**Kick-off memo: guarded foot pedal valve for bench presses**

Customers who crimp terminals at a bench need both hands on the work. They want a pneumatic foot pedal valve, guarded and standing loose on the floor, that drives the press's double-acting cylinder. Treading closes the press; letting go opens it, even after a long hold.

We plan 3,000 a year. Works cost should stay under €55 including bought fittings, with tooling spread over five years.

**Use**
- Safety shoes up to 110 mm wide and 60 mm high at the toe.
- No more than 50 N at the front of the tread and 15 mm of travel at the tip.
- Up to 50 strokes a minute through a shift.
- A hard tread of 450 N must do no harm, and the unit must not tip.
- Falling tools or parts must not set it off.

**Air**
- 5 to 8 bar, filtered to 40 µm; the valve body is proof-tested at 15 bar.
- One supply and two press lines in 8 mm tube. All ports are G1/4, and exhausts are silenced.
- Every open path at least equal to a 5.5 mm bore.

**Limits**
- 230 mm long, 160 mm wide, 145 mm high, and 2.2 kg.
- Workshop floor, 5 to 40 °C, with dust and some oil.
- Seals renewable at the customer's bench with hand tools.

**Making it**
We have CNC mills and lathes, sheet-metal cutting and folding, a small press shop, welding, painting and assembly. Regular suppliers do castings, forgings, extrusions, plastic and rubber mouldings, springs, plating and anodising, and we buy pneumatic fittings from catalogues.

The designer's answer:

### What the foot and the air ask for

The press needs one line fed while the other vents, and the reverse when trodden: five ports and two positions. The pedal has two separate load cases. In normal work it moves the valve with under 50 N. In a hard tread it takes 450 N, which must never pass through the valve's moving parts. The return must also beat seals that have stuck during a long hold.

### Valve lying behind the pedal

An upright valve under the pedal fails on height. The block is 112 mm long and the spool's nose stands out 22.5 mm; with 10 mm of feet and base that makes 144.5 mm before any pedal or shoe, against a limit of 145. A block laid crosswise fits the width, but the pedal's push must then be turned through 90° and one row of ports faces the shoe. A treadle for the whole sole would be about 300 mm long, over the 230 limit.

So the valve lies in line behind a short toe pedal. The block overhangs the base by 24 mm at the tube end, which saves that length of hood and base. The whole is 211 mm long, 145 wide and 132 high.

### A tunnel for the shoe

A bar guard lets small parts through, and a cast hood needs a large tool for 3,000 a year. I fold the hood from 1.5 mm DC01, laser-cut, with six bends. It is 142 mm wide inside and leaves 81.8 mm above the tread's ribs, so a 60 mm toe still enters with the heel on the floor. It reaches 10.5 mm past the pedal's toe, to keep off tools dropped from straight above.

The bracket's roof, behind the tread, stands 1.8 mm above the ribs, and a stiff sole lying on it would halt the pedal. An upright toe stop, 30 mm high on the roof's front edge, meets the shoe first.

The base is a flat 5 mm plate of 6061-T6 aluminium, 366 g before its holes. A 2 mm steel plate would weigh 426 g and have a fifth of the stiffness: 210 × 2³ = 1,680 against 70 × 5³ = 8,750. Steel of 3 mm would weigh 639 g and take the unit past the 2.2 kg limit.

### Seals that never cross a hole

A lapped metal spool needs a clearance of a few micrometres, which is costly to make and sensitive to dirt in air filtered only to 40 µm. O-rings carried on the spool are cheap, but those that switch the air would slide over port edges 50 times a minute. The cost aim and the duty both point to a third way: the rings stand still and a smooth spool slides through them.

Six acetal holders and five spacers stack in one 19 mm reamed bore, with a ring on each side of every port. The spool is 11 mm across and the ring's groove 14.2, so the 1.78 mm cord has 1.6 mm of room and is squeezed 10%. These six rings seal on one diameter, so air pressure gives no end force on the spool. A second O-ring round each holder seals against the bore.

The stack is 6 × 3.8 + 5 × 13.7 = 91.3 mm long in a room of 91.6. From 20 to 40 °C acetal outgrows the aluminium by about 0.16 mm, which the 0.3 mm of play takes up.

### Stroke, passage and foot force

The spool moves 3.6 mm, and one way shuts just before the other opens near half stroke. When open, the narrowest gap is 0.78 mm between the spool's ramp and the cage's lip, on a mean diameter of 11 mm: π × 11 × 0.78 = 27 mm², equal to a 5.9 mm bore.

The spring gives 6 N/mm. It is compressed 11 mm at rest and 14.6 mm when trodden, so it pushes with 66 and 88 N. I estimate 28 N of running seal friction at 8 bar and up to 64 N after a long dwell. That leaves 24 N to start the return.

The pedal's heel acts 17.5 mm below the pivot and the last tread rib is 52.5 mm ahead of it. The worst start is (66 + 64) × 17.5 / 52.5 = 43 N. The pedal swings 12.2°, or 12.3 mm at its tip.

### Stopping a hard tread

With 450 N placed 46 mm from the pivot, the heel presses with 450 × 46 / 16.3 = 1,270 N. It lands on two ribs in the bracket while the spool still has 1.4 mm to its floor and the spring 4.4 mm to solid. If a toe lifts the pedal, two spurs land on top of the same ribs after 2.8°.

A folded steel bracket would need these ribs welded in. One zinc die casting holds the pivot, stops, roof, toe stop and mounting ears. The pedal is also die-cast zinc, a shell open below. A 5.95 mm stainless pin joins them.

### Processes at 3,000 a year

- **Sheet:** laser and brake need no press tool. Hood and base are powder coated.
- **Block:** sawn 6061 bar, milled, drilled, reamed, tapped and anodised. The ports' edges in the bore are chamfered so that the outer rings pass unhurt at assembly.
- **Spool, guide bush, pin:** turned. The spool is hard anodised and polished where the rings run.
- **Cage:** 18,000 holders and 15,000 spacers a year justify injection moulds. Each ring's groove is split between two pieces, so neither mould needs slides.
- **Bracket and pedal:** cast with draft, then reamed for the pin.
- **Feet:** compression-moulded rubber.

Swivel elbows for 8 mm tube, sintered bronze mufflers, O-rings, clip and fasteners are catalogue parts.

### Assembly from the pedal end

1. Grease the rings, stack the cage and push it into the block. Gauge the depth left and pick the guide bush whose collar, turned in steps of 0.1 mm, leaves 0.3 mm of play. Add spool and spring.
2. Slide on the guide bush and screw on the bracket, which traps everything behind it.
3. Fit pedal, pin and clip, then mufflers and elbows. Leak-test in both positions.
4. Bolt the valve to the base with one long screw and two ear screws.
5. Set the hood on the base and clamp hood, base and feet with four corner screws.

For service the valve comes off the base, the same end opens with hand tools and the cage has to be drawn out.

### Check against the brief

- **Size:** met, 211 × 145 × 132 mm against 230 × 160 × 145.
- **Mass:** the model weighs about 2.1 kg against 2.2, without paint or the sheet's thickness tolerance. Not shown until these are added; the hood must be lightened if they pass the limit.
- **Shoe room:** met, 142 mm wide inside and 81.8 mm above the ribs, for 110 and 60.
- **Foot force and travel:** 43 N at the last rib, to be tested because friction is an estimate; a foot further in needs more. Travel is met at 12.3 mm of 15.
- **Return after a hold, and 50 strokes a minute:** to be tested.
- **Passage:** 27 mm² through the valve at full stroke as drawn, against 23.8 for a 5.5 mm bore. An axial error of about 0.14 mm uses that up, so it isn't shown until the tolerances of cage and stops are summed, and the stroke must be longer if they take more; the flow through the mufflers' discs is to be tested. A stiff sole on the bracket's roof would stop the pedal near 9°, where I estimate 12 mm²; the toe stop keeps soles off it. Between the stop and the hood 50 mm is left, so a higher toe can't climb over; the stop's height is to be tried with safety shoes, lower ones above all.
- **Pressure:** 5 to 8 bar working is to be tested. At 15 bar the block's 4.5 mm wall sees 1.5 × 19 / (2 × 4.5) = 3.2 MPa; proof to be tested, with ports plugged because the elbows are rated for 10 bar.
- **Temperature:** to be tested. The cage's length tolerances add up to 0.59 mm at worst, more than its play, so each valve's depth is gauged and its bush picked to suit. Tolerances can also use up the small overlap between one way shutting and the other opening; if their sum does, the waists must be shorter and the stroke longer.
- **450 N tread:** to be tested. I estimate that a 2 mm steel base with its front feet 17 mm further back would sink about 2 mm at about 210 MPa, with peaks near yield at the bracket's corners. The longer span bends up to 2.9 times as far under 1.33 times the moment, but the 5 mm aluminium is 5.2 times as stiff and has 6.25 times the section modulus. That makes at most 2 × 2.9 / 5.2 = 1.1 mm and 210 × 1.33 / 6.25 = 45 MPa. The valve's screw heads under the base have 2.25 mm to the floor and the corner ones 1.8 mm, less what the rubber feet give. A whole body's 1,000 N makes about 100 MPa, with peaks near 170 against a yield of about 240. The round heel meets the stop ribs along a line and may bed into them. Its pressure has to be worked out for a tread on the last rib, 450 × 52.5 / 16.3 = 1,450 N, and the heel given a flat if zinc can't bear it.
- **Tipping:** met for a straight downward tread. The front feet's centres lie 6 mm beyond the last rib and 0.5 mm beyond the toe's tip, so a downward tread always falls between the feet. A hard tread that also drags outward is still to be worked out; it may need the front feet further forward. On a base 17 mm shorter the last rib would be 11 mm beyond them, and some 200 N there could tip the unit.
- **Falling objects:** to be tested with tools that fall slantwise past the hood's edge. From straight above the toe is covered, 187 − 176.5 = 10.5 mm behind that edge. A hood 17 mm shorter would keep the toe in sight, but a dropped tool there could close the press on a hand; the operator finds the pedal by the hood's open mouth instead. More hood, with its base, costs about 7 g per millimetre.
- **Ports, tubes, silencing:** met with five G1/4 ports, three 8 mm elbows and two mufflers; the noise is to be tested.
- **Seal service:** hand tools open the valve, but the cage's pieces are loose and held by their outer rings. Drawing them out with a hook is to be tried; if it fails, they need a puller.
- **Dust and oil:** to be tested. NBR stands mineral oil, but the vent is open and the guide bush has no wiper; if dust gets in, both must be screened.
- **Cost:** not costed; the folded hood, the moulded seal cage and the catalogue fittings serve it. Before release, parts, work and tooling over 15,000 units must be summed against €55.

design.py (build123d, millimetres) builds the pieces and their assembly, and ends with product, the parts list, where each made piece names the folder of its shop programs. Its other words: bodies: what moves as one, the first standing still; joints: a tree, each at 0 in the pose drawn; stops: copies that meet at the end of a range; followers: pushed along until they touch; springs: their two ends; order: each copy with the way it comes from, and how far; show: about six seconds of the product at work; yearly: how many are made in a year; spec: the ratings, loads, sizes and flows of such a product; tolerances: datums, sizes and fits that matter, by piece.

FILE: design.py
"""Guarded pneumatic foot pedal valve: 5/2, spring return, G1/4 ports."""
import math

from build123d import *


# Hood, base and feet
WIDTH, LENGTH = 145, 187  # the hood covers the pedal's toe, and the front feet stand beyond it
HOOD_H, HOOD_T, SHOULDER, FLANGE, BEND_R, FLANGE_R = 122, 1.5, 20, 17, 1.5, 2
BASE_T, BASE_R = 5, 4
FOOT_D, FOOT_H, FOOT_TAPER = 19, 5, 10
FOOT_RECESS, FOOT_WEB, SPACER_D, SPACER_T = 10, 1.2, 7, 1  # the screw's flange clamps through a steel spacer, and only nips the rubber
CORNER_X, CORNER_Y = 62, 10
CORNERS = [(x, y) for y in (CORNER_Y, LENGTH - CORNER_Y) for x in (-CORNER_X, CORNER_X)]
SPARE_HOLES = [(-41, 45), (41, 45), (0, 156)]  # unused with this valve
M4_CLEAR, M5_CLEAR, M5_WASHER_T = 4.5, 5.5, 1
DECK = FOOT_H + BASE_T

# Valve block: its origin is where the axes of the bore and the inlet cross
BLOCK_W, BLOCK_L, BLOCK_H, BLOCK_EDGE = 53, 112, 28, 0.5
END = BLOCK_L / 2
VALVE_Y, VALVE_Z = 32, DECK + BLOCK_H / 2
PITCH = 17.5
INLET, EXHAUSTS, OUTLETS = 0, (-2 * PITCH, 2 * PITCH), (-PITCH, PITCH)  # P; R and S; A and B
SIDES = {-1: (EXHAUSTS[0], INLET, EXHAUSTS[1]), 1: OUTLETS}
MOUNT_X, MOUNT_D, VENT_D = 17.5, 6.5, 2.5  # the vent lets the spring's room breathe
MOUNTS = [(-MOUNT_X, -PITCH), (-MOUNT_X, PITCH), (MOUNT_X, 0)]
PORT_D, PORT_PITCH, PORT_DRILL, PORT_THREAD = 13.16, 1.337, 11.8, 16  # G1/4, ISO 228-1: 12.5 of full thread and the tap's lead
BORE_D, BORE_DRILL, UNREAMED, LEAD_IN = 19, 18.8, 0.7, 1.5  # H7; only the cage's static seals touch it, and the ports' edges in it are chamfered
WELL_D, FLOOR_DEPTH = 12, 109  # clear room for the spool's tail
TAPS = [(x, z) for x in (-13.5, 13.5) for z in (-6.5, 6.5)]  # M4
TAP_D, TAP_DRILL, TAP_THREAD, TAP_DEPTH = 4, 3.3, 10, 12.5

# Seal cage: six holders and five spacers stand still in the bore, with a ring each side of every port. Their origin is in the ring's middle
RINGS = [(k - 2.5) * PITCH for k in range(6)]
RING_BORE, CORD = 10.82, 1.78  # AS568-013, NBR 70, squeezed 10 % and packed with silicone grease
GROOVE_D, GROOVE_W, LIP_D, LIP_GAP, LIP_R = 14.2, 2.5, 11.6, 1.4, 0.15  # a dovetail, whose lips keep the ring in while air rushes under it
STATIC_BORE, STATIC_CORD, STATIC_SEAT = 16, 1.5, 16.5  # the O-ring round each holder, squeezed 17 %
CAGE_D, CAGE_T, LEGS, LEG = 18.7, 1.3, 6, (2, 3)
CAGE_BACK = GROOVE_W / 2 + CAGE_T
END_PLAY = 0.15  # at each end of the cage: room for the acetal to grow when warm
BORE_DEPTH = END - RINGS[0] + CAGE_BACK + END_PLAY

# Spool, guide bush and spring, about the block's origin, at rest
# Two waists join P to A and B to S at rest, P to B and A to R when trodden, each way by 27 mm2.
# One way shuts just before the other opens, at half stroke: 6 degrees of the pedal
STROKE = 3.6
SPOOL_D, NOSE_D, NOSE_PLAY, EDGE = 11, 8, 0.08, 0.5
WAIST_D, WAIST_L, LAND_R = 7.5, 18, 1.2  # the lands enter the rings by a polished radius
WAISTS = (-PITCH - END_PLAY, PITCH + END_PLAY)  # where the air holds each half of the cage, against its end
TAIL, LANDS_END = -48, 50
POCKET_D, POCKET_DEPTH = 9, 22.5
BUSH_D, BUSH_OUT, COLLAR_D, RECESS_D = 15, 16, 18.95, 11.5
COLLAR_T = END - RINGS[-1] - GROOVE_W / 2 - END_PLAY  # the collar shuts the cage in
# 6 N/mm: 66 N at rest and 88 N trodden. At 8 bar the greased rings drag about 28 N, and 64 N after a long dwell
SPRING_D, WIRE, COILS, SPRING_FREE = 8.5, 1.3, 13, 38.5
SPRING_SEAT = END - FLOOR_DEPTH
SPRING_L = TAIL + POCKET_DEPTH - SPRING_SEAT

# Bracket: its origin is on the base, under the middle of the block's end
BRACKET_W, BRACKET_L, BRACKET_H, BACK_H, ROOF_L = 44.4, 36.5, 40.5, 32, 24
MOUTH_W, WALL, ROOF_T, DRAFT = 37.6, 2.5, 2, 1
BACK_T, STOP_X, STOP_T = 4, 9, 4
PAD_T, PAD_Z = 0.5, 25  # pads inside the cheeks thicken them at the pin and locate the pedal's hub
EAR_X, EAR_Y, EAR_D, EAR_H = 30, 8.5, 12, 10
EAR_CORE_X, EAR_CORE = 23, (3.6, 7.4)
TOE_STOP_W, TOE_STOP_H, TOE_STOP_T = 40, 30, 3  # keeps soles off the roof, and leaves 50 mm under the hood
PIVOT_Y, PIVOT_Z, PIVOT_D = 30.5, 30.5, 6
PIN_D, PIN_HEAD_D, PIN_HEAD_T, PIN_NECK_D, PIN_NECK_L = 5.95, 9.5, 1.8, 7.5, 1.5
PIN_GRIP, PIN_END, CLIP_D, CLIP_T, CLIP_GROOVE = 44.1, 2, 4, 0.7, 0.75  # DIN 6799

# Pedal: its origin is on the pivot
PEDAL_W, HUB_R, TREAD_L, TOE, TOE_LAND, BELLY = 36, 7, 56, (58, 1), 1.2, (20, -16.5)
HEEL, HEEL_R, PEDAL_WALL, WEB_T = (-4, -17.5), 4, 3, 2.5
SPUR, SPUR_TIP, SPUR_T, SPUR_X = (-18, -13.8), 5, 4, 17.2
RIBS, RIB_Y, RIB_PITCH, RIB_L, RIB_W, RIB_H = 6, 25.5, 5.4, 26, 3.2, 1.2
# The heel rests on the spool's nose; both are greased, as is the pin. Trodden, it meets the ends of the stop ribs; lifted, the spurs land on top of them
NOSE = END + PIVOT_Y + HEEL[0] - HEEL_R
SWING = math.degrees(math.asin((STROKE - HEEL[0]) / math.hypot(*HEEL)) - math.atan(HEEL[0] / HEEL[1]))
STOP_DROP = (PIVOT_Z - (BLOCK_H + STOP_T) / 2) * math.cos(math.radians(DRAFT)) + (PIVOT_Y - BACK_T) * math.sin(math.radians(DRAFT))
LIFT = math.degrees(math.asin(STOP_DROP / math.hypot(*SPUR)) - math.atan(SPUR[1] / SPUR[0])) - DRAFT

# Fittings: their origin is on the port's face
ELBOW_OUT, ELBOW_UP, ELBOW_D, KNEE_D, NECK, STEM_AF, STEM_HEX = 18, 27, 17.5, 14.5, 9.5, 17, 5.5
STEM_CORNERS, STEM_NECK_D, STEM_RIM, CAP_L = 19, 12.5, 1.5, 3
SWIVELS = (-30, 26, 33)  # P, A, B; each elbow swivels until it meets the base or its neighbour, and its collar presses in; both are drawn fixed
SPIGOT_D, SPIGOT_END, COLLET_L = 10, 14, 8
TUBE_D, TUBE_DEPTH, ELBOW_BORE, RELEASE_D, RELEASE_T = 8, 18, 6.5, 13.5, 1.5  # push-in 8
MUFFLER_AF, MUFFLER_H, DISC_D, DISC_T = 20, 6.5, 16.5, 2.5  # the exhaust leaves through the porous disc, which is drawn solid
SEAL_BORE, SEAL_D, SEAL_T = 13.3, 19, 1.5  # for G1/4, under the elbows; the exhausts need none
STUD_L = 8  # G1/4 male

UP = (Align.CENTER, Align.CENTER, Align.MIN)
DOWN = (Align.CENTER, Align.CENTER, Align.MAX)


def slope(degrees):
    return math.tan(math.radians(degrees))


def mirrored(half):
    """An outline from its right half."""
    return half + [(-x, y) for x, y in reversed(half)]


def hood_line(inset):
    """The hood's section with sharp corners, inset from its outer skin, from one flange to the other."""
    x, top, cut = WIDTH / 2 - inset, HOOD_H - inset, SHOULDER - inset * (1 - slope(22.5))
    return mirrored([(WIDTH / 2 - FLANGE, inset), (x, inset), (x, top - cut), (x - cut, top)])


def make_hood():
    with BuildPart() as hood:
        with BuildSketch(Plane.XZ):
            with BuildLine():
                FilletPolyline(*hood_line(0), radius=BEND_R + HOOD_T)
                FilletPolyline(*hood_line(HOOD_T), radius=BEND_R)
                for end in (0, -1):
                    Line(hood_line(0)[end], hood_line(HOOD_T)[end])
            make_face()
        extrude(amount=-LENGTH)
        tips = hood.edges().filter_by(Axis.Z).group_by(Axis.Z)[0]
        fillet(tips, FLANGE_R)
        with Locations(*CORNERS):
            Cylinder(M4_CLEAR / 2, HOOD_T, align=UP, mode=Mode.SUBTRACT)
    return hood.part


BLOCK_SCREW = (MOUNTS[0][0], VALVE_Y + MOUNTS[0][1])
EAR_SCREWS = [(x, VALVE_Y + END + EAR_Y) for x in (-EAR_X, EAR_X)]
BASE_HOLES = [(M4_CLEAR, CORNERS + SPARE_HOLES), (M5_CLEAR, [BLOCK_SCREW, *EAR_SCREWS])]


def make_base():
    with BuildPart() as base:
        with BuildSketch():
            RectangleRounded(WIDTH, LENGTH, BASE_R, align=(Align.CENTER, Align.MIN))
            for d, places in BASE_HOLES:
                with Locations(*places):
                    Circle(d / 2, mode=Mode.SUBTRACT)
        extrude(amount=BASE_T)
    return base.part


def make_foot():
    with BuildPart() as foot:
        Cone(FOOT_D / 2 - FOOT_H * slope(FOOT_TAPER), FOOT_D / 2, FOOT_H, align=UP)
        fillet(foot.edges().sort_by(Axis.Z)[0], 1)
        with Locations(Plane.XY.rotated((180, 0, 0))):
            CounterBoreHole(SPACER_D / 2 + 0.1, FOOT_RECESS / 2, FOOT_H - FOOT_WEB)
    return foot.part


def port_plane(side, y):
    """The face of a port on the left (-1) or right (1) of the block, its z pointing out and its y up."""
    return Plane((side * BLOCK_W / 2, y, 0), x_dir=(0, side, 0), z_dir=(side, 0, 0))


def drilled(d, depth, point=140):
    """A blind hole with the drill's point."""
    with BuildPart(mode=Mode.PRIVATE) as drill:
        Cylinder(d / 2, depth, align=DOWN)
        with Locations(Location((0, 0, -depth), (180, 0, 0))):
            Cone(d / 2, 0, d / 2 / slope(point / 2), align=UP)
    return drill.part


def make_block():
    pedal_end = Plane((0, END, 0), x_dir=(1, 0, 0), z_dir=(0, 1, 0))
    tap_drill = drilled(TAP_DRILL, TAP_DEPTH)
    with BuildPart() as block:
        with BuildSketch(Plane.XZ):
            RectangleRounded(BLOCK_W, BLOCK_H, BLOCK_EDGE)
        extrude(amount=END, both=True)
        with Locations(*MOUNTS):
            Hole(MOUNT_D / 2)
        for side, ports in SIDES.items():
            with Locations(*[port_plane(side, y) for y in ports]):
                Cylinder(PORT_D / 2, PORT_THREAD, align=DOWN, mode=Mode.SUBTRACT)
                Cylinder(PORT_DRILL / 2, BLOCK_W / 2, align=DOWN, mode=Mode.SUBTRACT)
        with Locations(pedal_end):
            Cylinder(BORE_D / 2, BORE_DEPTH - UNREAMED, align=DOWN, mode=Mode.SUBTRACT)
            Cylinder(BORE_DRILL / 2, BORE_DEPTH, align=DOWN, mode=Mode.SUBTRACT)
            Cylinder(WELL_D / 2, FLOOR_DEPTH, align=DOWN, mode=Mode.SUBTRACT)
            Hole(VENT_D / 2)
            Cone(BORE_D / 2, BORE_D / 2 + LEAD_IN * slope(30), LEAD_IN, align=DOWN, mode=Mode.SUBTRACT)
            with Locations(*TAPS):
                Cylinder(TAP_D / 2, TAP_THREAD, align=DOWN, mode=Mode.SUBTRACT)
                add(tap_drill, mode=Mode.SUBTRACT)
    return block.part


def cage_flange(side):
    """The section of the wall below (-1) or above (1) a ring: a rounded lip, flared behind to let the air out."""
    lip, root, rim, face = LIP_D / 2, GROOVE_D / 2, CAGE_D / 2, GROOVE_W / 2
    corners = [(lip, LIP_GAP / 2), (root, face), (rim, face), (rim, CAGE_BACK), (root, CAGE_BACK), (lip, face)]
    with BuildSketch(mode=Mode.PRIVATE) as flange:
        Polygon(*[(r, side * z) for r, z in corners[::side]], align=None)
        fillet(flange.vertices().sort_by_distance((0, 0, 0))[0], LIP_R)
    return flange.sketch


def make_holder():
    flange = cage_flange(-1)
    with BuildPart() as holder:
        with BuildSketch(Plane.XZ):
            add(flange)
        revolve(axis=Axis.Z)
        with BuildSketch(Plane.XY.offset(-GROOVE_W / 2)):
            Circle(STATIC_SEAT / 2)
            Circle(GROOVE_D / 2, mode=Mode.SUBTRACT)
        extrude(amount=GROOVE_W)
        fillet(holder.edges().filter_by(GeomType.CIRCLE).group_by(Axis.Z)[1].sort_by(SortBy.RADIUS)[1:3], 0.35)
    return holder.part


def make_cage_spacer():
    flange = cage_flange(1)
    with BuildPart() as spacer:
        with BuildSketch(Plane.XZ):
            add(flange)
        revolve(axis=Axis.Z)
        with BuildSketch(Plane.XY.offset(CAGE_BACK)), PolarLocations((GROOVE_D + CAGE_D) / 4, LEGS, start_angle=180 / LEGS):
            Rectangle(*LEG)
        extrude(amount=PITCH - 2 * CAGE_BACK, taper=0.6)
    return spacer.part


def spool_line():
    """The spool's outline (radius, y) from tail to nose, with sharp corners."""
    r, waist, nose = SPOOL_D / 2, WAIST_D / 2, (NOSE_D - NOSE_PLAY) / 2
    line = [(r - LEAD_IN * slope(15), TAIL), (r, TAIL + LEAD_IN)]
    for y in WAISTS:
        a, b, ramp = y + (STROKE - WAIST_L) / 2, y + (STROKE + WAIST_L) / 2, r - waist
        line += [(r, a), (waist, a + ramp), (waist, b - ramp), (r, b)]
    return line + [(r, LANDS_END - EDGE), (r - EDGE, LANDS_END), (nose, LANDS_END), (nose, NOSE - EDGE), (nose - EDGE, NOSE)]


def make_spool():
    floor = TAIL + POCKET_DEPTH
    with BuildPart() as spool:
        with BuildSketch() as half:
            Polygon((0, floor), (POCKET_D / 2, floor), (POCKET_D / 2, TAIL), *spool_line(), (0, NOSE), align=None)
            fillet(half.vertices().group_by(Axis.X)[-1].sort_by(Axis.Y)[1:-1], LAND_R)
        revolve(axis=Axis.Y)
    return spool.part


def make_bush():
    """Its origin is on the block's end."""
    with BuildPart() as bush:
        Cylinder(COLLAR_D / 2, COLLAR_T, align=DOWN)
        Cylinder(BUSH_D / 2, BUSH_OUT, align=UP)
        chamfer(bush.edges().sort_by(Axis.Z)[-1], EDGE)
        Hole(NOSE_D / 2)
        with Locations((0, 0, LANDS_END - END)):
            Cylinder(RECESS_D / 2, COLLAR_T, align=DOWN, mode=Mode.SUBTRACT)
    return bush.part


def make_spring():
    with BuildPart() as spring:
        Cylinder(SPRING_D / 2, SPRING_L, align=UP)
        Hole(SPRING_D / 2 - WIRE)
    return spring.part


def make_bracket_room():
    """The room for the pedal, drafted toward its mouth, less the pads and the two ribs that stop the pedal both ways."""
    lean = (BRACKET_L - BACK_T) * slope(DRAFT)
    top, roof = BRACKET_H - ROOF_T, (BRACKET_H - BACK_H) / ROOF_L
    with BuildPart() as room:
        with BuildSketch(Plane.YZ):
            Polygon((BACK_T, WALL + lean), (BRACKET_L, WALL), (BRACKET_L, top), (ROOF_L + 0.5, top - (BRACKET_L - ROOF_L) * slope(DRAFT)),
                    (BACK_T, BACK_H + BACK_T * roof - ROOF_T), align=None)
        extrude(amount=MOUTH_W, both=True)
        with BuildSketch():
            Polygon(*mirrored([(MOUTH_W / 2 - lean, BACK_T), (MOUTH_W / 2, BRACKET_L)]), align=None)
        extrude(amount=BRACKET_H, mode=Mode.INTERSECT)
        fillet(room.edges().filter_by(lambda e: e.center().Y < BRACKET_L - 1), 0.8)
        with BuildSketch(Plane((0, BACK_T, BLOCK_H / 2), x_dir=(1, 0, 0), z_dir=(0, 1, 0))):
            with Locations((-MOUTH_W / 2, 0), (MOUTH_W / 2, 0)):
                RectangleRounded(MOUTH_W - 2 * STOP_X, STOP_T, 0.8)
        extrude(amount=NOSE - STROKE - END - BACK_T, taper=DRAFT, mode=Mode.SUBTRACT)
        fillet(room.edges(Select.NEW), 0.4)
        with BuildSketch(Plane.XZ.offset(-BRACKET_L)), Locations((-MOUTH_W / 2, PAD_Z), (MOUTH_W / 2, PAD_Z)):
            Rectangle(2 * PAD_T, BRACKET_H, align=(Align.CENTER, Align.MIN))
        extrude(amount=BRACKET_L, taper=-DRAFT, mode=Mode.SUBTRACT)
    return room.part


def make_toe_stop():
    """An upright wall at the front of the roof, braced behind over both cheeks and drafted upward."""
    root, top = BRACKET_H - ROOF_T / 2, BRACKET_H + TOE_STOP_H
    front, back, lean = BRACKET_L - 0.2, BRACKET_L - TOE_STOP_T, (top - root) * slope(DRAFT)
    with BuildPart() as stop:
        with BuildSketch(Plane.YZ):
            Polygon((ROOF_L, root), (front, root), (front - lean, top), (back - 1, top), align=None)
        extrude(amount=TOE_STOP_W, both=True)
        with BuildSketch(Plane.XZ):
            Polygon(*mirrored([(TOE_STOP_W / 2, root), (TOE_STOP_W / 2 - lean, top)]), align=None)
        extrude(amount=-BRACKET_L, mode=Mode.INTERSECT)
        fillet(stop.edges().group_by(Axis.Z)[-1], 0.8)
        with BuildSketch(Plane.XY.offset(BRACKET_H - ROOF_T)):
            Rectangle(TOE_STOP_W - 2 * TOE_STOP_T, back, align=(Align.CENTER, Align.MIN))
        extrude(amount=TOE_STOP_H + 2 * ROOF_T, taper=-DRAFT, mode=Mode.SUBTRACT)
    return stop.part


def make_bracket(machined=True):
    room, toe_stop = make_bracket_room(), make_toe_stop()
    with BuildPart() as bracket:
        with BuildSketch(Plane.YZ) as side:
            Polygon((0, 0), (BRACKET_L, 0), (BRACKET_L, BRACKET_H), (ROOF_L, BRACKET_H), (0, BACK_H), align=None)
            fillet(side.vertices().group_by(Axis.Y)[-1].sort_by(Axis.X)[0], 4)
        extrude(amount=BRACKET_W, both=True)
        with BuildSketch(Plane.XZ):
            Polygon(*mirrored([(BRACKET_W / 2, 0), (BRACKET_W / 2 - BRACKET_H * slope(DRAFT), BRACKET_H)]), align=None)
        extrude(amount=-BRACKET_L, mode=Mode.INTERSECT)
        fillet(bracket.edges().filter_by(lambda e: e.center().Z > 1 and (abs(e.center().X) > MOUTH_W / 2 or not 1 < e.center().Y < BRACKET_L - 1)), 0.8)
        with BuildSketch(), Locations((0, EAR_Y)):
            SlotCenterToCenter(2 * EAR_X, EAR_D)
        extrude(amount=EAR_H, taper=DRAFT)
        fillet(bracket.edges(Select.NEW).filter_by(lambda e: e.center().Z > 1), 0.5)
        add(toe_stop)
        add(room, mode=Mode.SUBTRACT)
        with BuildSketch(), Locations((-EAR_CORE_X, EAR_Y), (EAR_CORE_X, EAR_Y)):
            RectangleRounded(*EAR_CORE, 1.2)
        extrude(amount=EAR_H - WALL, taper=2 * DRAFT, mode=Mode.SUBTRACT)
        fillet(bracket.edges(Select.LAST).group_by(Axis.Z)[-1], 0.6)
        with BuildSketch(Plane.XY.offset(EAR_H)), Locations((-EAR_X, EAR_Y), (EAR_X, EAR_Y)):
            Circle(M5_CLEAR / 2)
        extrude(amount=-EAR_H, taper=-2 * DRAFT, mode=Mode.SUBTRACT)
        with BuildSketch(Plane((0, BACK_T, BLOCK_H / 2), x_dir=(1, 0, 0), z_dir=(0, -1, 0))):
            Circle(BUSH_D / 2 + 0.15)
            with Locations(*TAPS):
                Circle(M4_CLEAR / 2)
        extrude(amount=BACK_T, taper=-2 * DRAFT, mode=Mode.SUBTRACT)
        if machined:
            with Locations(Location((0, PIVOT_Y, PIVOT_Z), (0, 90, 0))):
                Hole(PIVOT_D / 2)
    return bracket.part


def make_pedal_body(width=PEDAL_W):
    """The pedal before it is cored out: hub, tread, toe, belly and the round heel that pushes the spool."""
    y, z = HEEL
    with BuildPart() as body:
        with BuildSketch(Plane.YZ):
            with BuildLine():
                Polyline((0, HUB_R), (TREAD_L, HUB_R), (TOE[0] - TOE_LAND * slope(2 * DRAFT), TOE[1] + TOE_LAND), TOE,
                         BELLY, (y + 2 * HEEL_R, BELLY[1]), (y + HEEL_R, z - HEEL_R), (y, z - HEEL_R))
                RadiusArc((y, z - HEEL_R), (y - HEEL_R, z), HEEL_R)
                Line((y - HEEL_R, z), (-HUB_R, 0))
                RadiusArc((-HUB_R, 0), (0, HUB_R), HUB_R)
            make_face()
        extrude(amount=width, both=True)
        with BuildSketch(Plane.XZ):
            Polygon(*mirrored([(width / 2, z - HEEL_R), (width / 2 - (HUB_R - z + HEEL_R) * slope(DRAFT), HUB_R)]), align=None)
        extrude(amount=TOE[0], both=True, mode=Mode.INTERSECT)
    return body.part


def make_pedal_rooms():
    """The two hollows under the tread, each side of the middle web."""
    top, bottom, back = HUB_R - WALL, HEEL[1] - HEEL_R, -HUB_R + PEDAL_WALL
    lean = (top - bottom) * slope(1.5 * DRAFT)
    inner, outer = WEB_T / 2, PEDAL_W / 2 - PEDAL_WALL
    with BuildPart() as rooms:
        with BuildSketch(Plane.YZ):
            Polygon((back, bottom), (TREAD_L - WALL + lean, bottom), (TREAD_L - WALL, top), (0, top), (back + lean, 0), align=None)
        extrude(amount=PEDAL_W)
        with BuildSketch(Plane.XZ):
            Polygon((inner - lean / 2, bottom), (outer, bottom), (outer - lean, top), (inner + lean / 2, top), align=None)
        extrude(amount=TOE[0], both=True, mode=Mode.INTERSECT)
        fillet(rooms.edges().filter_by(lambda e: e.center().Z > bottom + 1), 1)
        mirror(about=Plane.YZ)
    return rooms.part


def make_pedal_spurs():
    """The side walls run on behind the pivot, and take the load of a toe that is caught under the pedal."""
    (y, z), back, low = SPUR, HEEL[0] - HEEL_R, HEEL[1]
    lean = -low * slope(DRAFT)
    with BuildPart() as spurs:
        with BuildSketch(Plane.YZ):
            Polygon(SPUR, (back - 1, z), (back, low), HEEL, (HEEL[0], 0), (-HUB_R, 0), (y + SPUR_TIP * slope(3 * DRAFT), z + SPUR_TIP), align=None)
        extrude(amount=PEDAL_W)
        with BuildSketch(Plane.XZ):
            Polygon((SPUR_X - SPUR_T, low), (SPUR_X, low), (SPUR_X - lean, 0), (SPUR_X - SPUR_T + 2 * lean, 0), align=None)
        extrude(amount=-y, mode=Mode.INTERSECT)
        mirror(about=Plane.YZ)
    return spurs.part


def make_pedal(machined=True):
    body, spurs, rooms = make_pedal_body(), make_pedal_spurs(), make_pedal_rooms()
    with BuildPart() as pedal:
        add(body)
        fillet(pedal.edges().filter_by(lambda e: abs(e.center().Z - HUB_R) < 0.01 and e.center().Y > TREAD_L - 1), 1)
        add(spurs)
        add(rooms, mode=Mode.SUBTRACT)
        with BuildSketch(Plane.XY.offset(HUB_R)), Locations(*[(0, RIB_Y + k * RIB_PITCH) for k in range(RIBS)]):
            SlotOverall(RIB_L, RIB_W)
        extrude(amount=RIB_H, taper=10)
        fillet(pedal.edges().group_by(Axis.Z)[-1], 0.9)
        if machined:
            with Locations(Rotation(0, 90, 0)):
                Hole(PIVOT_D / 2)
    return pedal.part


def make_pin():
    with BuildPart() as pin:
        with Locations((0, 0, -PIN_NECK_L)):
            Cylinder(PIN_HEAD_D / 2, PIN_HEAD_T, align=DOWN)
        Cylinder(PIN_NECK_D / 2, PIN_NECK_L, align=DOWN)
        Cylinder(PIN_D / 2, PIN_GRIP + CLIP_GROOVE + PIN_END, align=UP)
        ends = pin.edges().sort_by(Axis.Z)
        chamfer([ends[0], ends[-1]], EDGE)
        with BuildSketch(Plane.XY.offset(PIN_GRIP)):
            Circle(PIN_D)
            Circle(CLIP_D / 2, mode=Mode.SUBTRACT)
        extrude(amount=CLIP_GROOVE, mode=Mode.SUBTRACT)
    return pin.part


# Bought parts

def hexagon(flats, start, height):
    """A hexagon with its corners turned off."""
    corner = flats / math.sqrt(3)
    bevel = (corner - flats / 2) * slope(30)
    with BuildPart(mode=Mode.PRIVATE) as body:
        with BuildSketch(Plane.XZ):
            Polygon((0, start), (flats / 2, start), (corner + 0.01, start + bevel), (corner + 0.01, start + height - bevel),
                    (flats / 2, start + height), (0, start + height), align=None)
        revolve(axis=Axis.Z)
        with BuildSketch(Plane.XY.offset(start)):
            RegularPolygon(corner, 6)
        extrude(amount=height, mode=Mode.INTERSECT)
    return body.part


def make_elbow_stem():
    with BuildPart() as stem:
        with BuildSketch(Plane.XY.offset(SEAL_T)):
            RegularPolygon(STEM_AF / 2, 6, major_radius=False, rotation=30)
            Circle(STEM_CORNERS / 2, mode=Mode.INTERSECT)
        extrude(amount=STEM_HEX)
        with Locations((0, 0, SEAL_T)):
            Cylinder(PORT_D / 2, STUD_L + SEAL_T, align=DOWN)
            Cylinder(STEM_NECK_D / 2, NECK - SEAL_T, align=UP)
        with Locations((0, 0, NECK)):
            Cylinder(KNEE_D / 2, STEM_RIM, align=DOWN)
        Cylinder(SPIGOT_D / 2, SPIGOT_END, align=UP)
        Hole(ELBOW_BORE / 2)
    return stem.part


def make_elbow_body():
    collar = make_elbow_collar()
    r, knee, cap = ELBOW_D / 2, KNEE_D / 2, ELBOW_UP - CAP_L
    with BuildPart() as body:
        with Locations((0, 0, NECK)):
            Cylinder(knee, ELBOW_OUT + knee - NECK, align=UP)
        fillet(body.edges().sort_by(Axis.Z)[-1], 6.5)
        with BuildSketch(Plane.XY.offset(ELBOW_OUT)):
            Polygon((0, 0), (knee - 0.2, 0), (knee - 0.2, 6), (r, 10.5), (r, cap - 1), (r - 1, cap - 1), (r - 1, cap), (r - 0.25, cap),
                    (r - 0.25, ELBOW_UP - 0.7), (r - 1, ELBOW_UP), (0, ELBOW_UP), align=None)
        revolve(axis=Axis((0, 0, ELBOW_OUT), (0, 1, 0)))
        Cylinder(SPIGOT_D / 2, SPIGOT_END, align=UP, mode=Mode.SUBTRACT)
        Cylinder(ELBOW_BORE / 2, ELBOW_OUT + ELBOW_BORE / 2 + 0.5, align=UP, mode=Mode.SUBTRACT)
        with Locations(Location((0, ELBOW_UP, ELBOW_OUT), (-90, 0, 0))):
            Cylinder(ELBOW_BORE / 2 - 0.25, ELBOW_UP, align=DOWN, mode=Mode.SUBTRACT)
            Cylinder(TUBE_D / 2 + 0.05, TUBE_DEPTH, align=DOWN, mode=Mode.SUBTRACT)
        add(collar, mode=Mode.SUBTRACT)
    return body.part


def make_elbow_collar():
    with BuildPart() as collar:
        with Locations(Location((0, ELBOW_UP, ELBOW_OUT), (-90, 0, 0))):
            Cylinder(SPIGOT_D / 2, COLLET_L, align=DOWN)
            with Locations((0, 0, -COLLET_L)):
                Cylinder(SPIGOT_D / 2 + 0.75, 1.5, align=UP)
            with Locations((0, 0, 0.5)):
                Cylinder(RELEASE_D / 2, RELEASE_T, align=DOWN)
            Hole(TUBE_D / 2 + 0.05)
    return collar.part


def make_muffler():
    flats = hexagon(MUFFLER_AF, 0, MUFFLER_H - 1.5)
    with BuildPart() as shell:
        Cylinder(MUFFLER_AF / 2 - 0.5, MUFFLER_H, align=UP)
        fillet(shell.edges().sort_by(Axis.Z)[-1], 0.9)
        add(flats)
        Cylinder(PORT_D / 2, STUD_L, align=DOWN)
        with Locations((0, 0, MUFFLER_H)):
            CounterBoreHole(4.5, DISC_D / 2, DISC_T)
    return shell.part


def make_muffler_disc():
    with BuildPart() as disc, Locations((0, 0, MUFFLER_H)):
        Cylinder(DISC_D / 2, DISC_T, align=DOWN)
    return disc.part


def make_screw(d, length, head_d, head_h, rounding, key):
    with BuildPart() as screw:
        Cylinder(head_d / 2, head_h, align=UP)
        fillet(screw.edges().sort_by(Axis.Z)[-1], rounding)
        Cylinder(d / 2, length, align=DOWN)
        chamfer(screw.edges().sort_by(Axis.Z)[0], 0.12 * d)
        with BuildSketch(Plane.XY.offset(head_h)):
            RegularPolygon(key / 2, 6, major_radius=False)
        extrude(amount=-0.6 * head_h, mode=Mode.SUBTRACT)
    return screw.part


def make_locknut(d, flats, hex_h, height):
    body = hexagon(flats, 0, hex_h)
    with BuildPart() as nut:
        Cylinder(0.47 * flats, height, align=UP)
        fillet(nut.edges().sort_by(Axis.Z)[-1], 0.7)
        add(body)
        Hole(d / 2)
    return nut.part


def make_washer(bore, d, thickness):
    with BuildPart() as washer:
        Cylinder(d / 2, thickness, align=UP)
        Hole(bore / 2)
    return washer.part


def make_clip():
    with BuildPart() as clip:
        with BuildSketch():
            Circle(4.5)
            Circle(CLIP_D / 2, mode=Mode.SUBTRACT)
            Polygon(*mirrored([(1.7, 0), (1.7, -1.5), (2.6, -4.5)]), align=None, mode=Mode.SUBTRACT)
        extrude(amount=CLIP_T)
    return clip.part


def make_o_ring(bore, cord):
    with BuildPart() as ring:
        Torus((bore + cord) / 2, cord / 2)
    return ring.part


VALVE = Location((0, VALVE_Y, VALVE_Z))
BRACKET = Location((0, VALVE_Y + END, DECK))
PIVOT = BRACKET * Location((0, PIVOT_Y, PIVOT_Z))
PIN = PIVOT * Location((-PIN_GRIP / 2, 0, 0), (0, 90, 0))
ALONG, FLIP = Rotation(-90, 0, 0), Rotation(180, 0, 0)
STATIONS = [VALVE * Location((0, y, 0)) * ALONG for y in RINGS]
PORTS = [VALVE * port_plane(side, y).location for side, y in ((-1, INLET), (1, OUTLETS[0]), (1, OUTLETS[1]))]
ELBOWS = [port * Rotation(0, 0, swivel) for port, swivel in zip(PORTS, SWIVELS)]
MUFFLERS = [VALVE * port_plane(-1, y).location for y in EXHAUSTS]

if __name__ == "__main__":
    foot, spacer, seal = make_foot(), make_washer(4.1, SPACER_D, SPACER_T), make_washer(SEAL_BORE, SEAL_D, SEAL_T)
    holder, cage_spacer = make_holder(), make_cage_spacer()
    ring, static_ring = make_o_ring(RING_BORE, CORD), make_o_ring(STATIC_BORE, STATIC_CORD)
    rim = Location((0, ELBOW_UP - CAP_L - 1, ELBOW_OUT)) * ALONG * make_washer(ELBOW_D - 2, ELBOW_D - 0.2, 0.5)
    stem, elbow, collar, muffler, disc = make_elbow_stem(), make_elbow_body(), make_elbow_collar(), make_muffler(), make_muffler_disc()
    corner_screw, bracket_screw = make_screw(4, 16, 9.4, 2.2, 1.7, 2.5), make_screw(4, 12, 7, 4, 0.4, 3)
    block_screw, ear_screw = make_screw(5, 45, 9.5, 2.75, 2.2, 3), make_screw(5, 25, 9.5, 2.75, 2.2, 3)
    nut_4, nut_5 = make_locknut(4, 7, 3.2, 5), make_locknut(5, 8, 4.7, 6.2)
    assembly = Compound(children=[
        Location((0, 0, FOOT_H)) * make_base(),  # Base-1
        Location((0, 0, DECK)) * make_hood(),  # Hood-1
        *[Location((x, y, 0)) * foot for x, y in CORNERS],  # Foot
        *[Location((x, y, FOOT_H - SPACER_T)) * spacer for x, y in CORNERS],  # Foot spacer
        *[Location((x, y, FOOT_H - SPACER_T)) * FLIP * corner_screw for x, y in CORNERS],  # Corner screw
        *[Location((x, y, DECK + HOOD_T)) * nut_4 for x, y in CORNERS],  # Corner nut
        VALVE * make_block(),  # Valve block-1
        VALVE * make_spool(),  # Spool-1
        *[place * holder for place in STATIONS],  # Seal holder
        *[place * cage_spacer for place in STATIONS[:-1]],  # Cage spacer
        *[place * ring for place in STATIONS],  # O-ring
        *[place * static_ring for place in STATIONS],  # Outer O-ring
        VALVE * Location((0, SPRING_SEAT, 0)) * ALONG * make_spring(),  # Return spring-1
        VALVE * Location((0, END, 0)) * ALONG * make_bush(),  # Guide bush-1
        BRACKET * make_bracket(),  # Bracket-1
        *[VALVE * Location((x, END + BACK_T, z)) * ALONG * bracket_screw for x, z in TAPS],  # Bracket screw
        PIVOT * make_pedal(),  # Pedal-1
        PIN * make_pin(),  # Pivot pin-1
        PIN * Location((0, 0, PIN_GRIP), (0, 0, 90)) * make_clip(),  # Pivot clip-1
        *[place * seal for place in PORTS],  # Port seal
        *[place * stem for place in PORTS],  # Elbow stem
        *[place * elbow for place in ELBOWS],  # Elbow body
        *[place * rim for place in ELBOWS],  # Elbow ring
        *[place * collar for place in ELBOWS],  # Elbow collar
        *[place * Rotation(0, 0, 15) * muffler for place in MUFFLERS],  # Muffler
        *[place * disc for place in MUFFLERS],  # Muffler disc
        Location((*BLOCK_SCREW, FOOT_H)) * FLIP * block_screw,  # Block screw-1
        Location((*BLOCK_SCREW, DECK + BLOCK_H)) * make_washer(5.3, 10, M5_WASHER_T),  # Block washer-1
        Location((*BLOCK_SCREW, DECK + BLOCK_H + M5_WASHER_T)) * nut_5,  # Block nut-1
        *[Location((x, y, FOOT_H)) * FLIP * ear_screw for x, y in EAR_SCREWS],  # Ear screw
        *[Location((x, y, DECK + EAR_H)) * nut_5 for x, y in EAR_SCREWS],  # Ear nut
    ])


def copies(name, count):
    return [f"{name}-{k + 1}" for k in range(count)]


def put(names, way, travel):
    return {"put": names, "from": way, "travel": travel}


def point(place, *at):
    return list((place * Location(at)).position)


def direction(place, *way):
    return list((place * Location(way)).position - place.position)


ELBOW = "swivel push-in elbow G1/4 x 8 mm tube, 10 bar"
MUFFLER = "flat sintered bronze muffler G1/4"
STUD = [{"male": True, "d": PORT_D, "pitch": PORT_PITCH, "from": [0, 0, 0], "to": [0, 0, -STUD_L]}]
ABOVE, BELOW, BEHIND, LEFT, RIGHT = [0, 0, 1], [0, 0, -1], [0, 1, 0], [-1, 0, 0], [1, 0, 0]
P, A, B = [point(place, 0, ELBOW_UP - 4, ELBOW_OUT) for place in ELBOWS]
R, S = [point(place, 0, 0, -2) for place in MUFFLERS]
CAGE = [f"{name}-{k + 1}" for k in range(len(RINGS)) for name in ("Seal holder", "O-ring", "Outer O-ring", "Cage spacer")][:-1]
SEAT_R = (GROOVE_D + STATIC_SEAT) / 4
REST, TRODDEN = {"pedal": 0, "spool": 0}, {"pedal": SWING, "spool": STROKE}

product = {
    "name": "Guarded pneumatic foot pedal valve, 5/2",
    "yearly": 3000,
    "pieces": {
        "Base": {"folder": "base", "material": "aluminium 6061-T6", "finish": "#e2581f paint"},
        "Hood": {"folder": "hood", "material": "steel DC01", "finish": "#e2581f paint"},
        "Foot": {"folder": "foot", "material": "rubber NBR", "finish": "black rubber"},
        "Valve block": {"folder": "valve_block", "material": "aluminium 6061-T6", "finish": "aluminium"},
        "Spool": {"folder": "spool", "material": "aluminium 6061-T6", "finish": "aluminium"},
        "Seal holder": {"folder": "seal_holder", "material": "acetal (POM)", "finish": "white plastic"},
        "Cage spacer": {"folder": "cage_spacer", "material": "acetal (POM)", "finish": "white plastic"},
        "Return spring": {"folder": "return_spring", "material": "spring steel", "finish": "blackened steel"},
        "Guide bush": {"folder": "guide_bush", "material": "brass C360", "finish": "brass"},
        "Bracket": {"folder": "bracket", "material": "zinc", "finish": "black paint"},
        "Pedal": {"folder": "pedal", "material": "zinc", "finish": "black paint"},
        "Pivot pin": {"folder": "pivot_pin", "material": "stainless steel 303", "finish": "stainless steel"},
        "O-ring": {"bought": f"ORING {RING_BORE}x{CORD}", "material": "rubber NBR"},
        "Outer O-ring": {"bought": f"ORING {STATIC_BORE}x{STATIC_CORD}", "material": "rubber NBR"},
        "Pivot clip": {"bought": "DIN6799 4"},
        "Bracket screw": {"bought": "ISO4762 M4x12 with locking patch", "finish": "zinc steel"},
        "Corner screw": {"bought": "flanged button head screw M4 x 16, ISO 7380-2", "material": "steel", "finish": "zinc steel", "grams": 2.4,
                         "threads": [{"male": True, "d": 4, "pitch": 0.7, "from": [0, 0, 0], "to": [0, 0, -16]}]},
        "Foot spacer": {"bought": "shim washer 4.1 x 7 x 1", "material": "stainless steel 304", "finish": "stainless steel", "grams": 0.2},
        "Corner nut": {"bought": "ISO10511 M4"},
        "Block screw": {"bought": "ISO7380 M5x45", "finish": "zinc steel"},
        "Block washer": {"bought": "ISO7089 M5"},
        "Block nut": {"bought": "ISO7040 M5"},
        "Ear screw": {"bought": "ISO7380 M5x25", "finish": "zinc steel"},
        "Ear nut": {"bought": "ISO7040 M5"},
        "Port seal": {"bought": "nylon sealing ring 13.3 x 19 x 1.5", "material": "PA6", "finish": "white plastic", "grams": 0.3},
        "Elbow stem": {"bought": ELBOW, "material": "brass", "finish": "nickel", "grams": 20, "threads": STUD},
        "Elbow body": {"bought": ELBOW, "material": "PBT-GF30", "finish": "black plastic", "grams": 8},
        "Elbow ring": {"bought": ELBOW, "material": "stainless steel 304", "finish": "stainless steel"},
        "Elbow collar": {"bought": ELBOW, "material": "acetal (POM)", "finish": "#d0261e plastic", "grams": 1},
        "Muffler": {"bought": MUFFLER, "material": "brass", "finish": "brass", "grams": 16, "threads": STUD},
        "Muffler disc": {"bought": MUFFLER, "material": "sintered bronze", "finish": "bronze", "grams": 3},
    },
    "tolerances": {  # the four lengths that set the cage's end play
        "Seal holder": {"datums": [[0, SEAT_R, -CAGE_BACK]], "features": [{"at": [0, SEAT_R, GROOVE_W / 2], "place": 0.04}]},
        "Cage spacer": {"datums": [[0, SEAT_R, GROOVE_W / 2]], "features": [{"at": [0, SEAT_R, PITCH - CAGE_BACK], "place": 0.05}]},
        "Valve block": {"datums": [[MOUNT_X, END, 0], [0, 0, BORE_D / 2], [0, 0, -BLOCK_H / 2]],
                        "features": [{"at": [0, END - BORE_DEPTH, SEAT_R], "place": 0.05}]},
        "Guide bush": {"datums": [[0, (BUSH_D + COLLAR_D) / 4, 0], [0, COLLAR_D / 2, -COLLAR_T / 2]],
                       "features": [{"at": [0, SEAT_R, -COLLAR_T], "place": 0.05}]},
    },
    "bodies": {"frame": ["Base-1"], "pedal": ["Pedal-1"], "spool": ["Spool-1"]},
    "joints": [
        {"name": "pedal", "type": "hinge", "on": "frame", "moves": "pedal", "at": list(PIVOT.position), "axis": LEFT, "range": [-LIFT, SWING]},
        {"name": "spool", "type": "slide", "on": "frame", "moves": "spool", "at": list(VALVE.position), "axis": [0, -1, 0], "range": [0, STROKE]},  # ended by the pedal's stop
    ],
    "stops": [
        {"joint": "pedal", "at": SWING, "between": ["Pedal-1", "Bracket-1"]},
        {"joint": "pedal", "at": -LIFT, "between": ["Pedal-1", "Bracket-1"]},
        {"joint": "spool", "at": 0, "between": ["Spool-1", "Guide bush-1"]},
    ],
    "followers": [{"joint": "spool", "between": ["Spool-1", "Pedal-1"], "toward": -1}],
    "springs": [{"copy": "Return spring-1", "from": ["frame", point(VALVE, 0, SPRING_SEAT, 0)], "to": ["spool", point(VALVE, 0, SPRING_SEAT + SPRING_L, 0)]}],
    "order": [
        {"put": ["Base-1"]},
        {"group": "valve", "steps": [
            {"put": ["Valve block-1"]},
            {"group": "cage", "steps": [put([name], BEHIND, 10) for name in CAGE]},  # every ring greased
            put(["@cage"], BEHIND, 110),
            {"group": "spool", "steps": [{"put": ["Spool-1"]}, put(["Return spring-1"], [0, -1, 0], 25)]},
            put(["@spool"], BEHIND, 115),
            put(["Guide bush-1"], BEHIND, 40),
            put(["Bracket-1"], BEHIND, 30),
            put(copies("Bracket screw", 4), BEHIND, 50),
            put(["Pedal-1"], BEHIND, 30),
            put(["Pivot pin-1"], LEFT, 50),
            put(["Pivot clip-1"], ABOVE, 15),
            *[put([f"Muffler-{k}", f"Muffler disc-{k}"], LEFT, 12) for k in (1, 2)],
            put(["Port seal-1"], LEFT, 5), put(["Port seal-2", "Port seal-3"], RIGHT, 5),
            *[put([f"Elbow {part}-{k}" for part in ("stem", "body", "ring", "collar")], way, 12) for k, way in ((1, LEFT), (2, RIGHT), (3, RIGHT))]]},
        put(["@valve"], ABOVE, 20),
        put(["Block screw-1", *copies("Ear screw", 2)], BELOW, 50),
        put(["Block washer-1"], ABOVE, 20),
        put(["Block nut-1", *copies("Ear nut", 2)], ABOVE, 35),
        put(["Hood-1"], ABOVE, 60),
        put(copies("Foot", 4), BELOW, 10),
        put(copies("Foot spacer", 4), BELOW, 10),
        put(copies("Corner screw", 4), BELOW, 24),
        put(copies("Corner nut", 4), ABOVE, 12),
    ],
    "show": [{"move": {"pedal": angle}, "seconds": 1.5} for angle in (SWING, 0, SWING, 0)],
    "spec": {
        "size": [END - VALVE_Y + LENGTH, WIDTH, DECK + HOOD_H],
        "grams": 2100,
        "mates": [
            *[["Valve block-1", "G1/4 port", point(port, 0, 0, 0), direction(port, 0, 0, 1)] for port in PORTS + MUFFLERS],
            *[[f"Elbow collar-{k + 1}", "push-in 8", point(place, 0, ELBOW_UP + 0.5, ELBOW_OUT), direction(place, 0, 1, 0)] for k, place in enumerate(ELBOWS)],
        ],
        "work": [{"drive": "pedal", "by": "foot", "out": "spool", "travel": STROKE}],
        "loads": [{"in": "Valve block-1", "bar": 15}, {"on": "Pedal-1", "newtons": 450, "way": BELOW, "at": point(PIVOT, 0, TREAD_L - 10, HUB_R)}],
        "flows": [{"of": "air", "bar": 8, "in": start, "out": end, "open": opened, "shut": shut, "bore": 5.5} for start, end, opened, shut in (
            (P, A, REST, TRODDEN), (B, S, REST, TRODDEN), (P, B, TRODDEN, REST), (A, R, TRODDEN, REST))],
    },
}
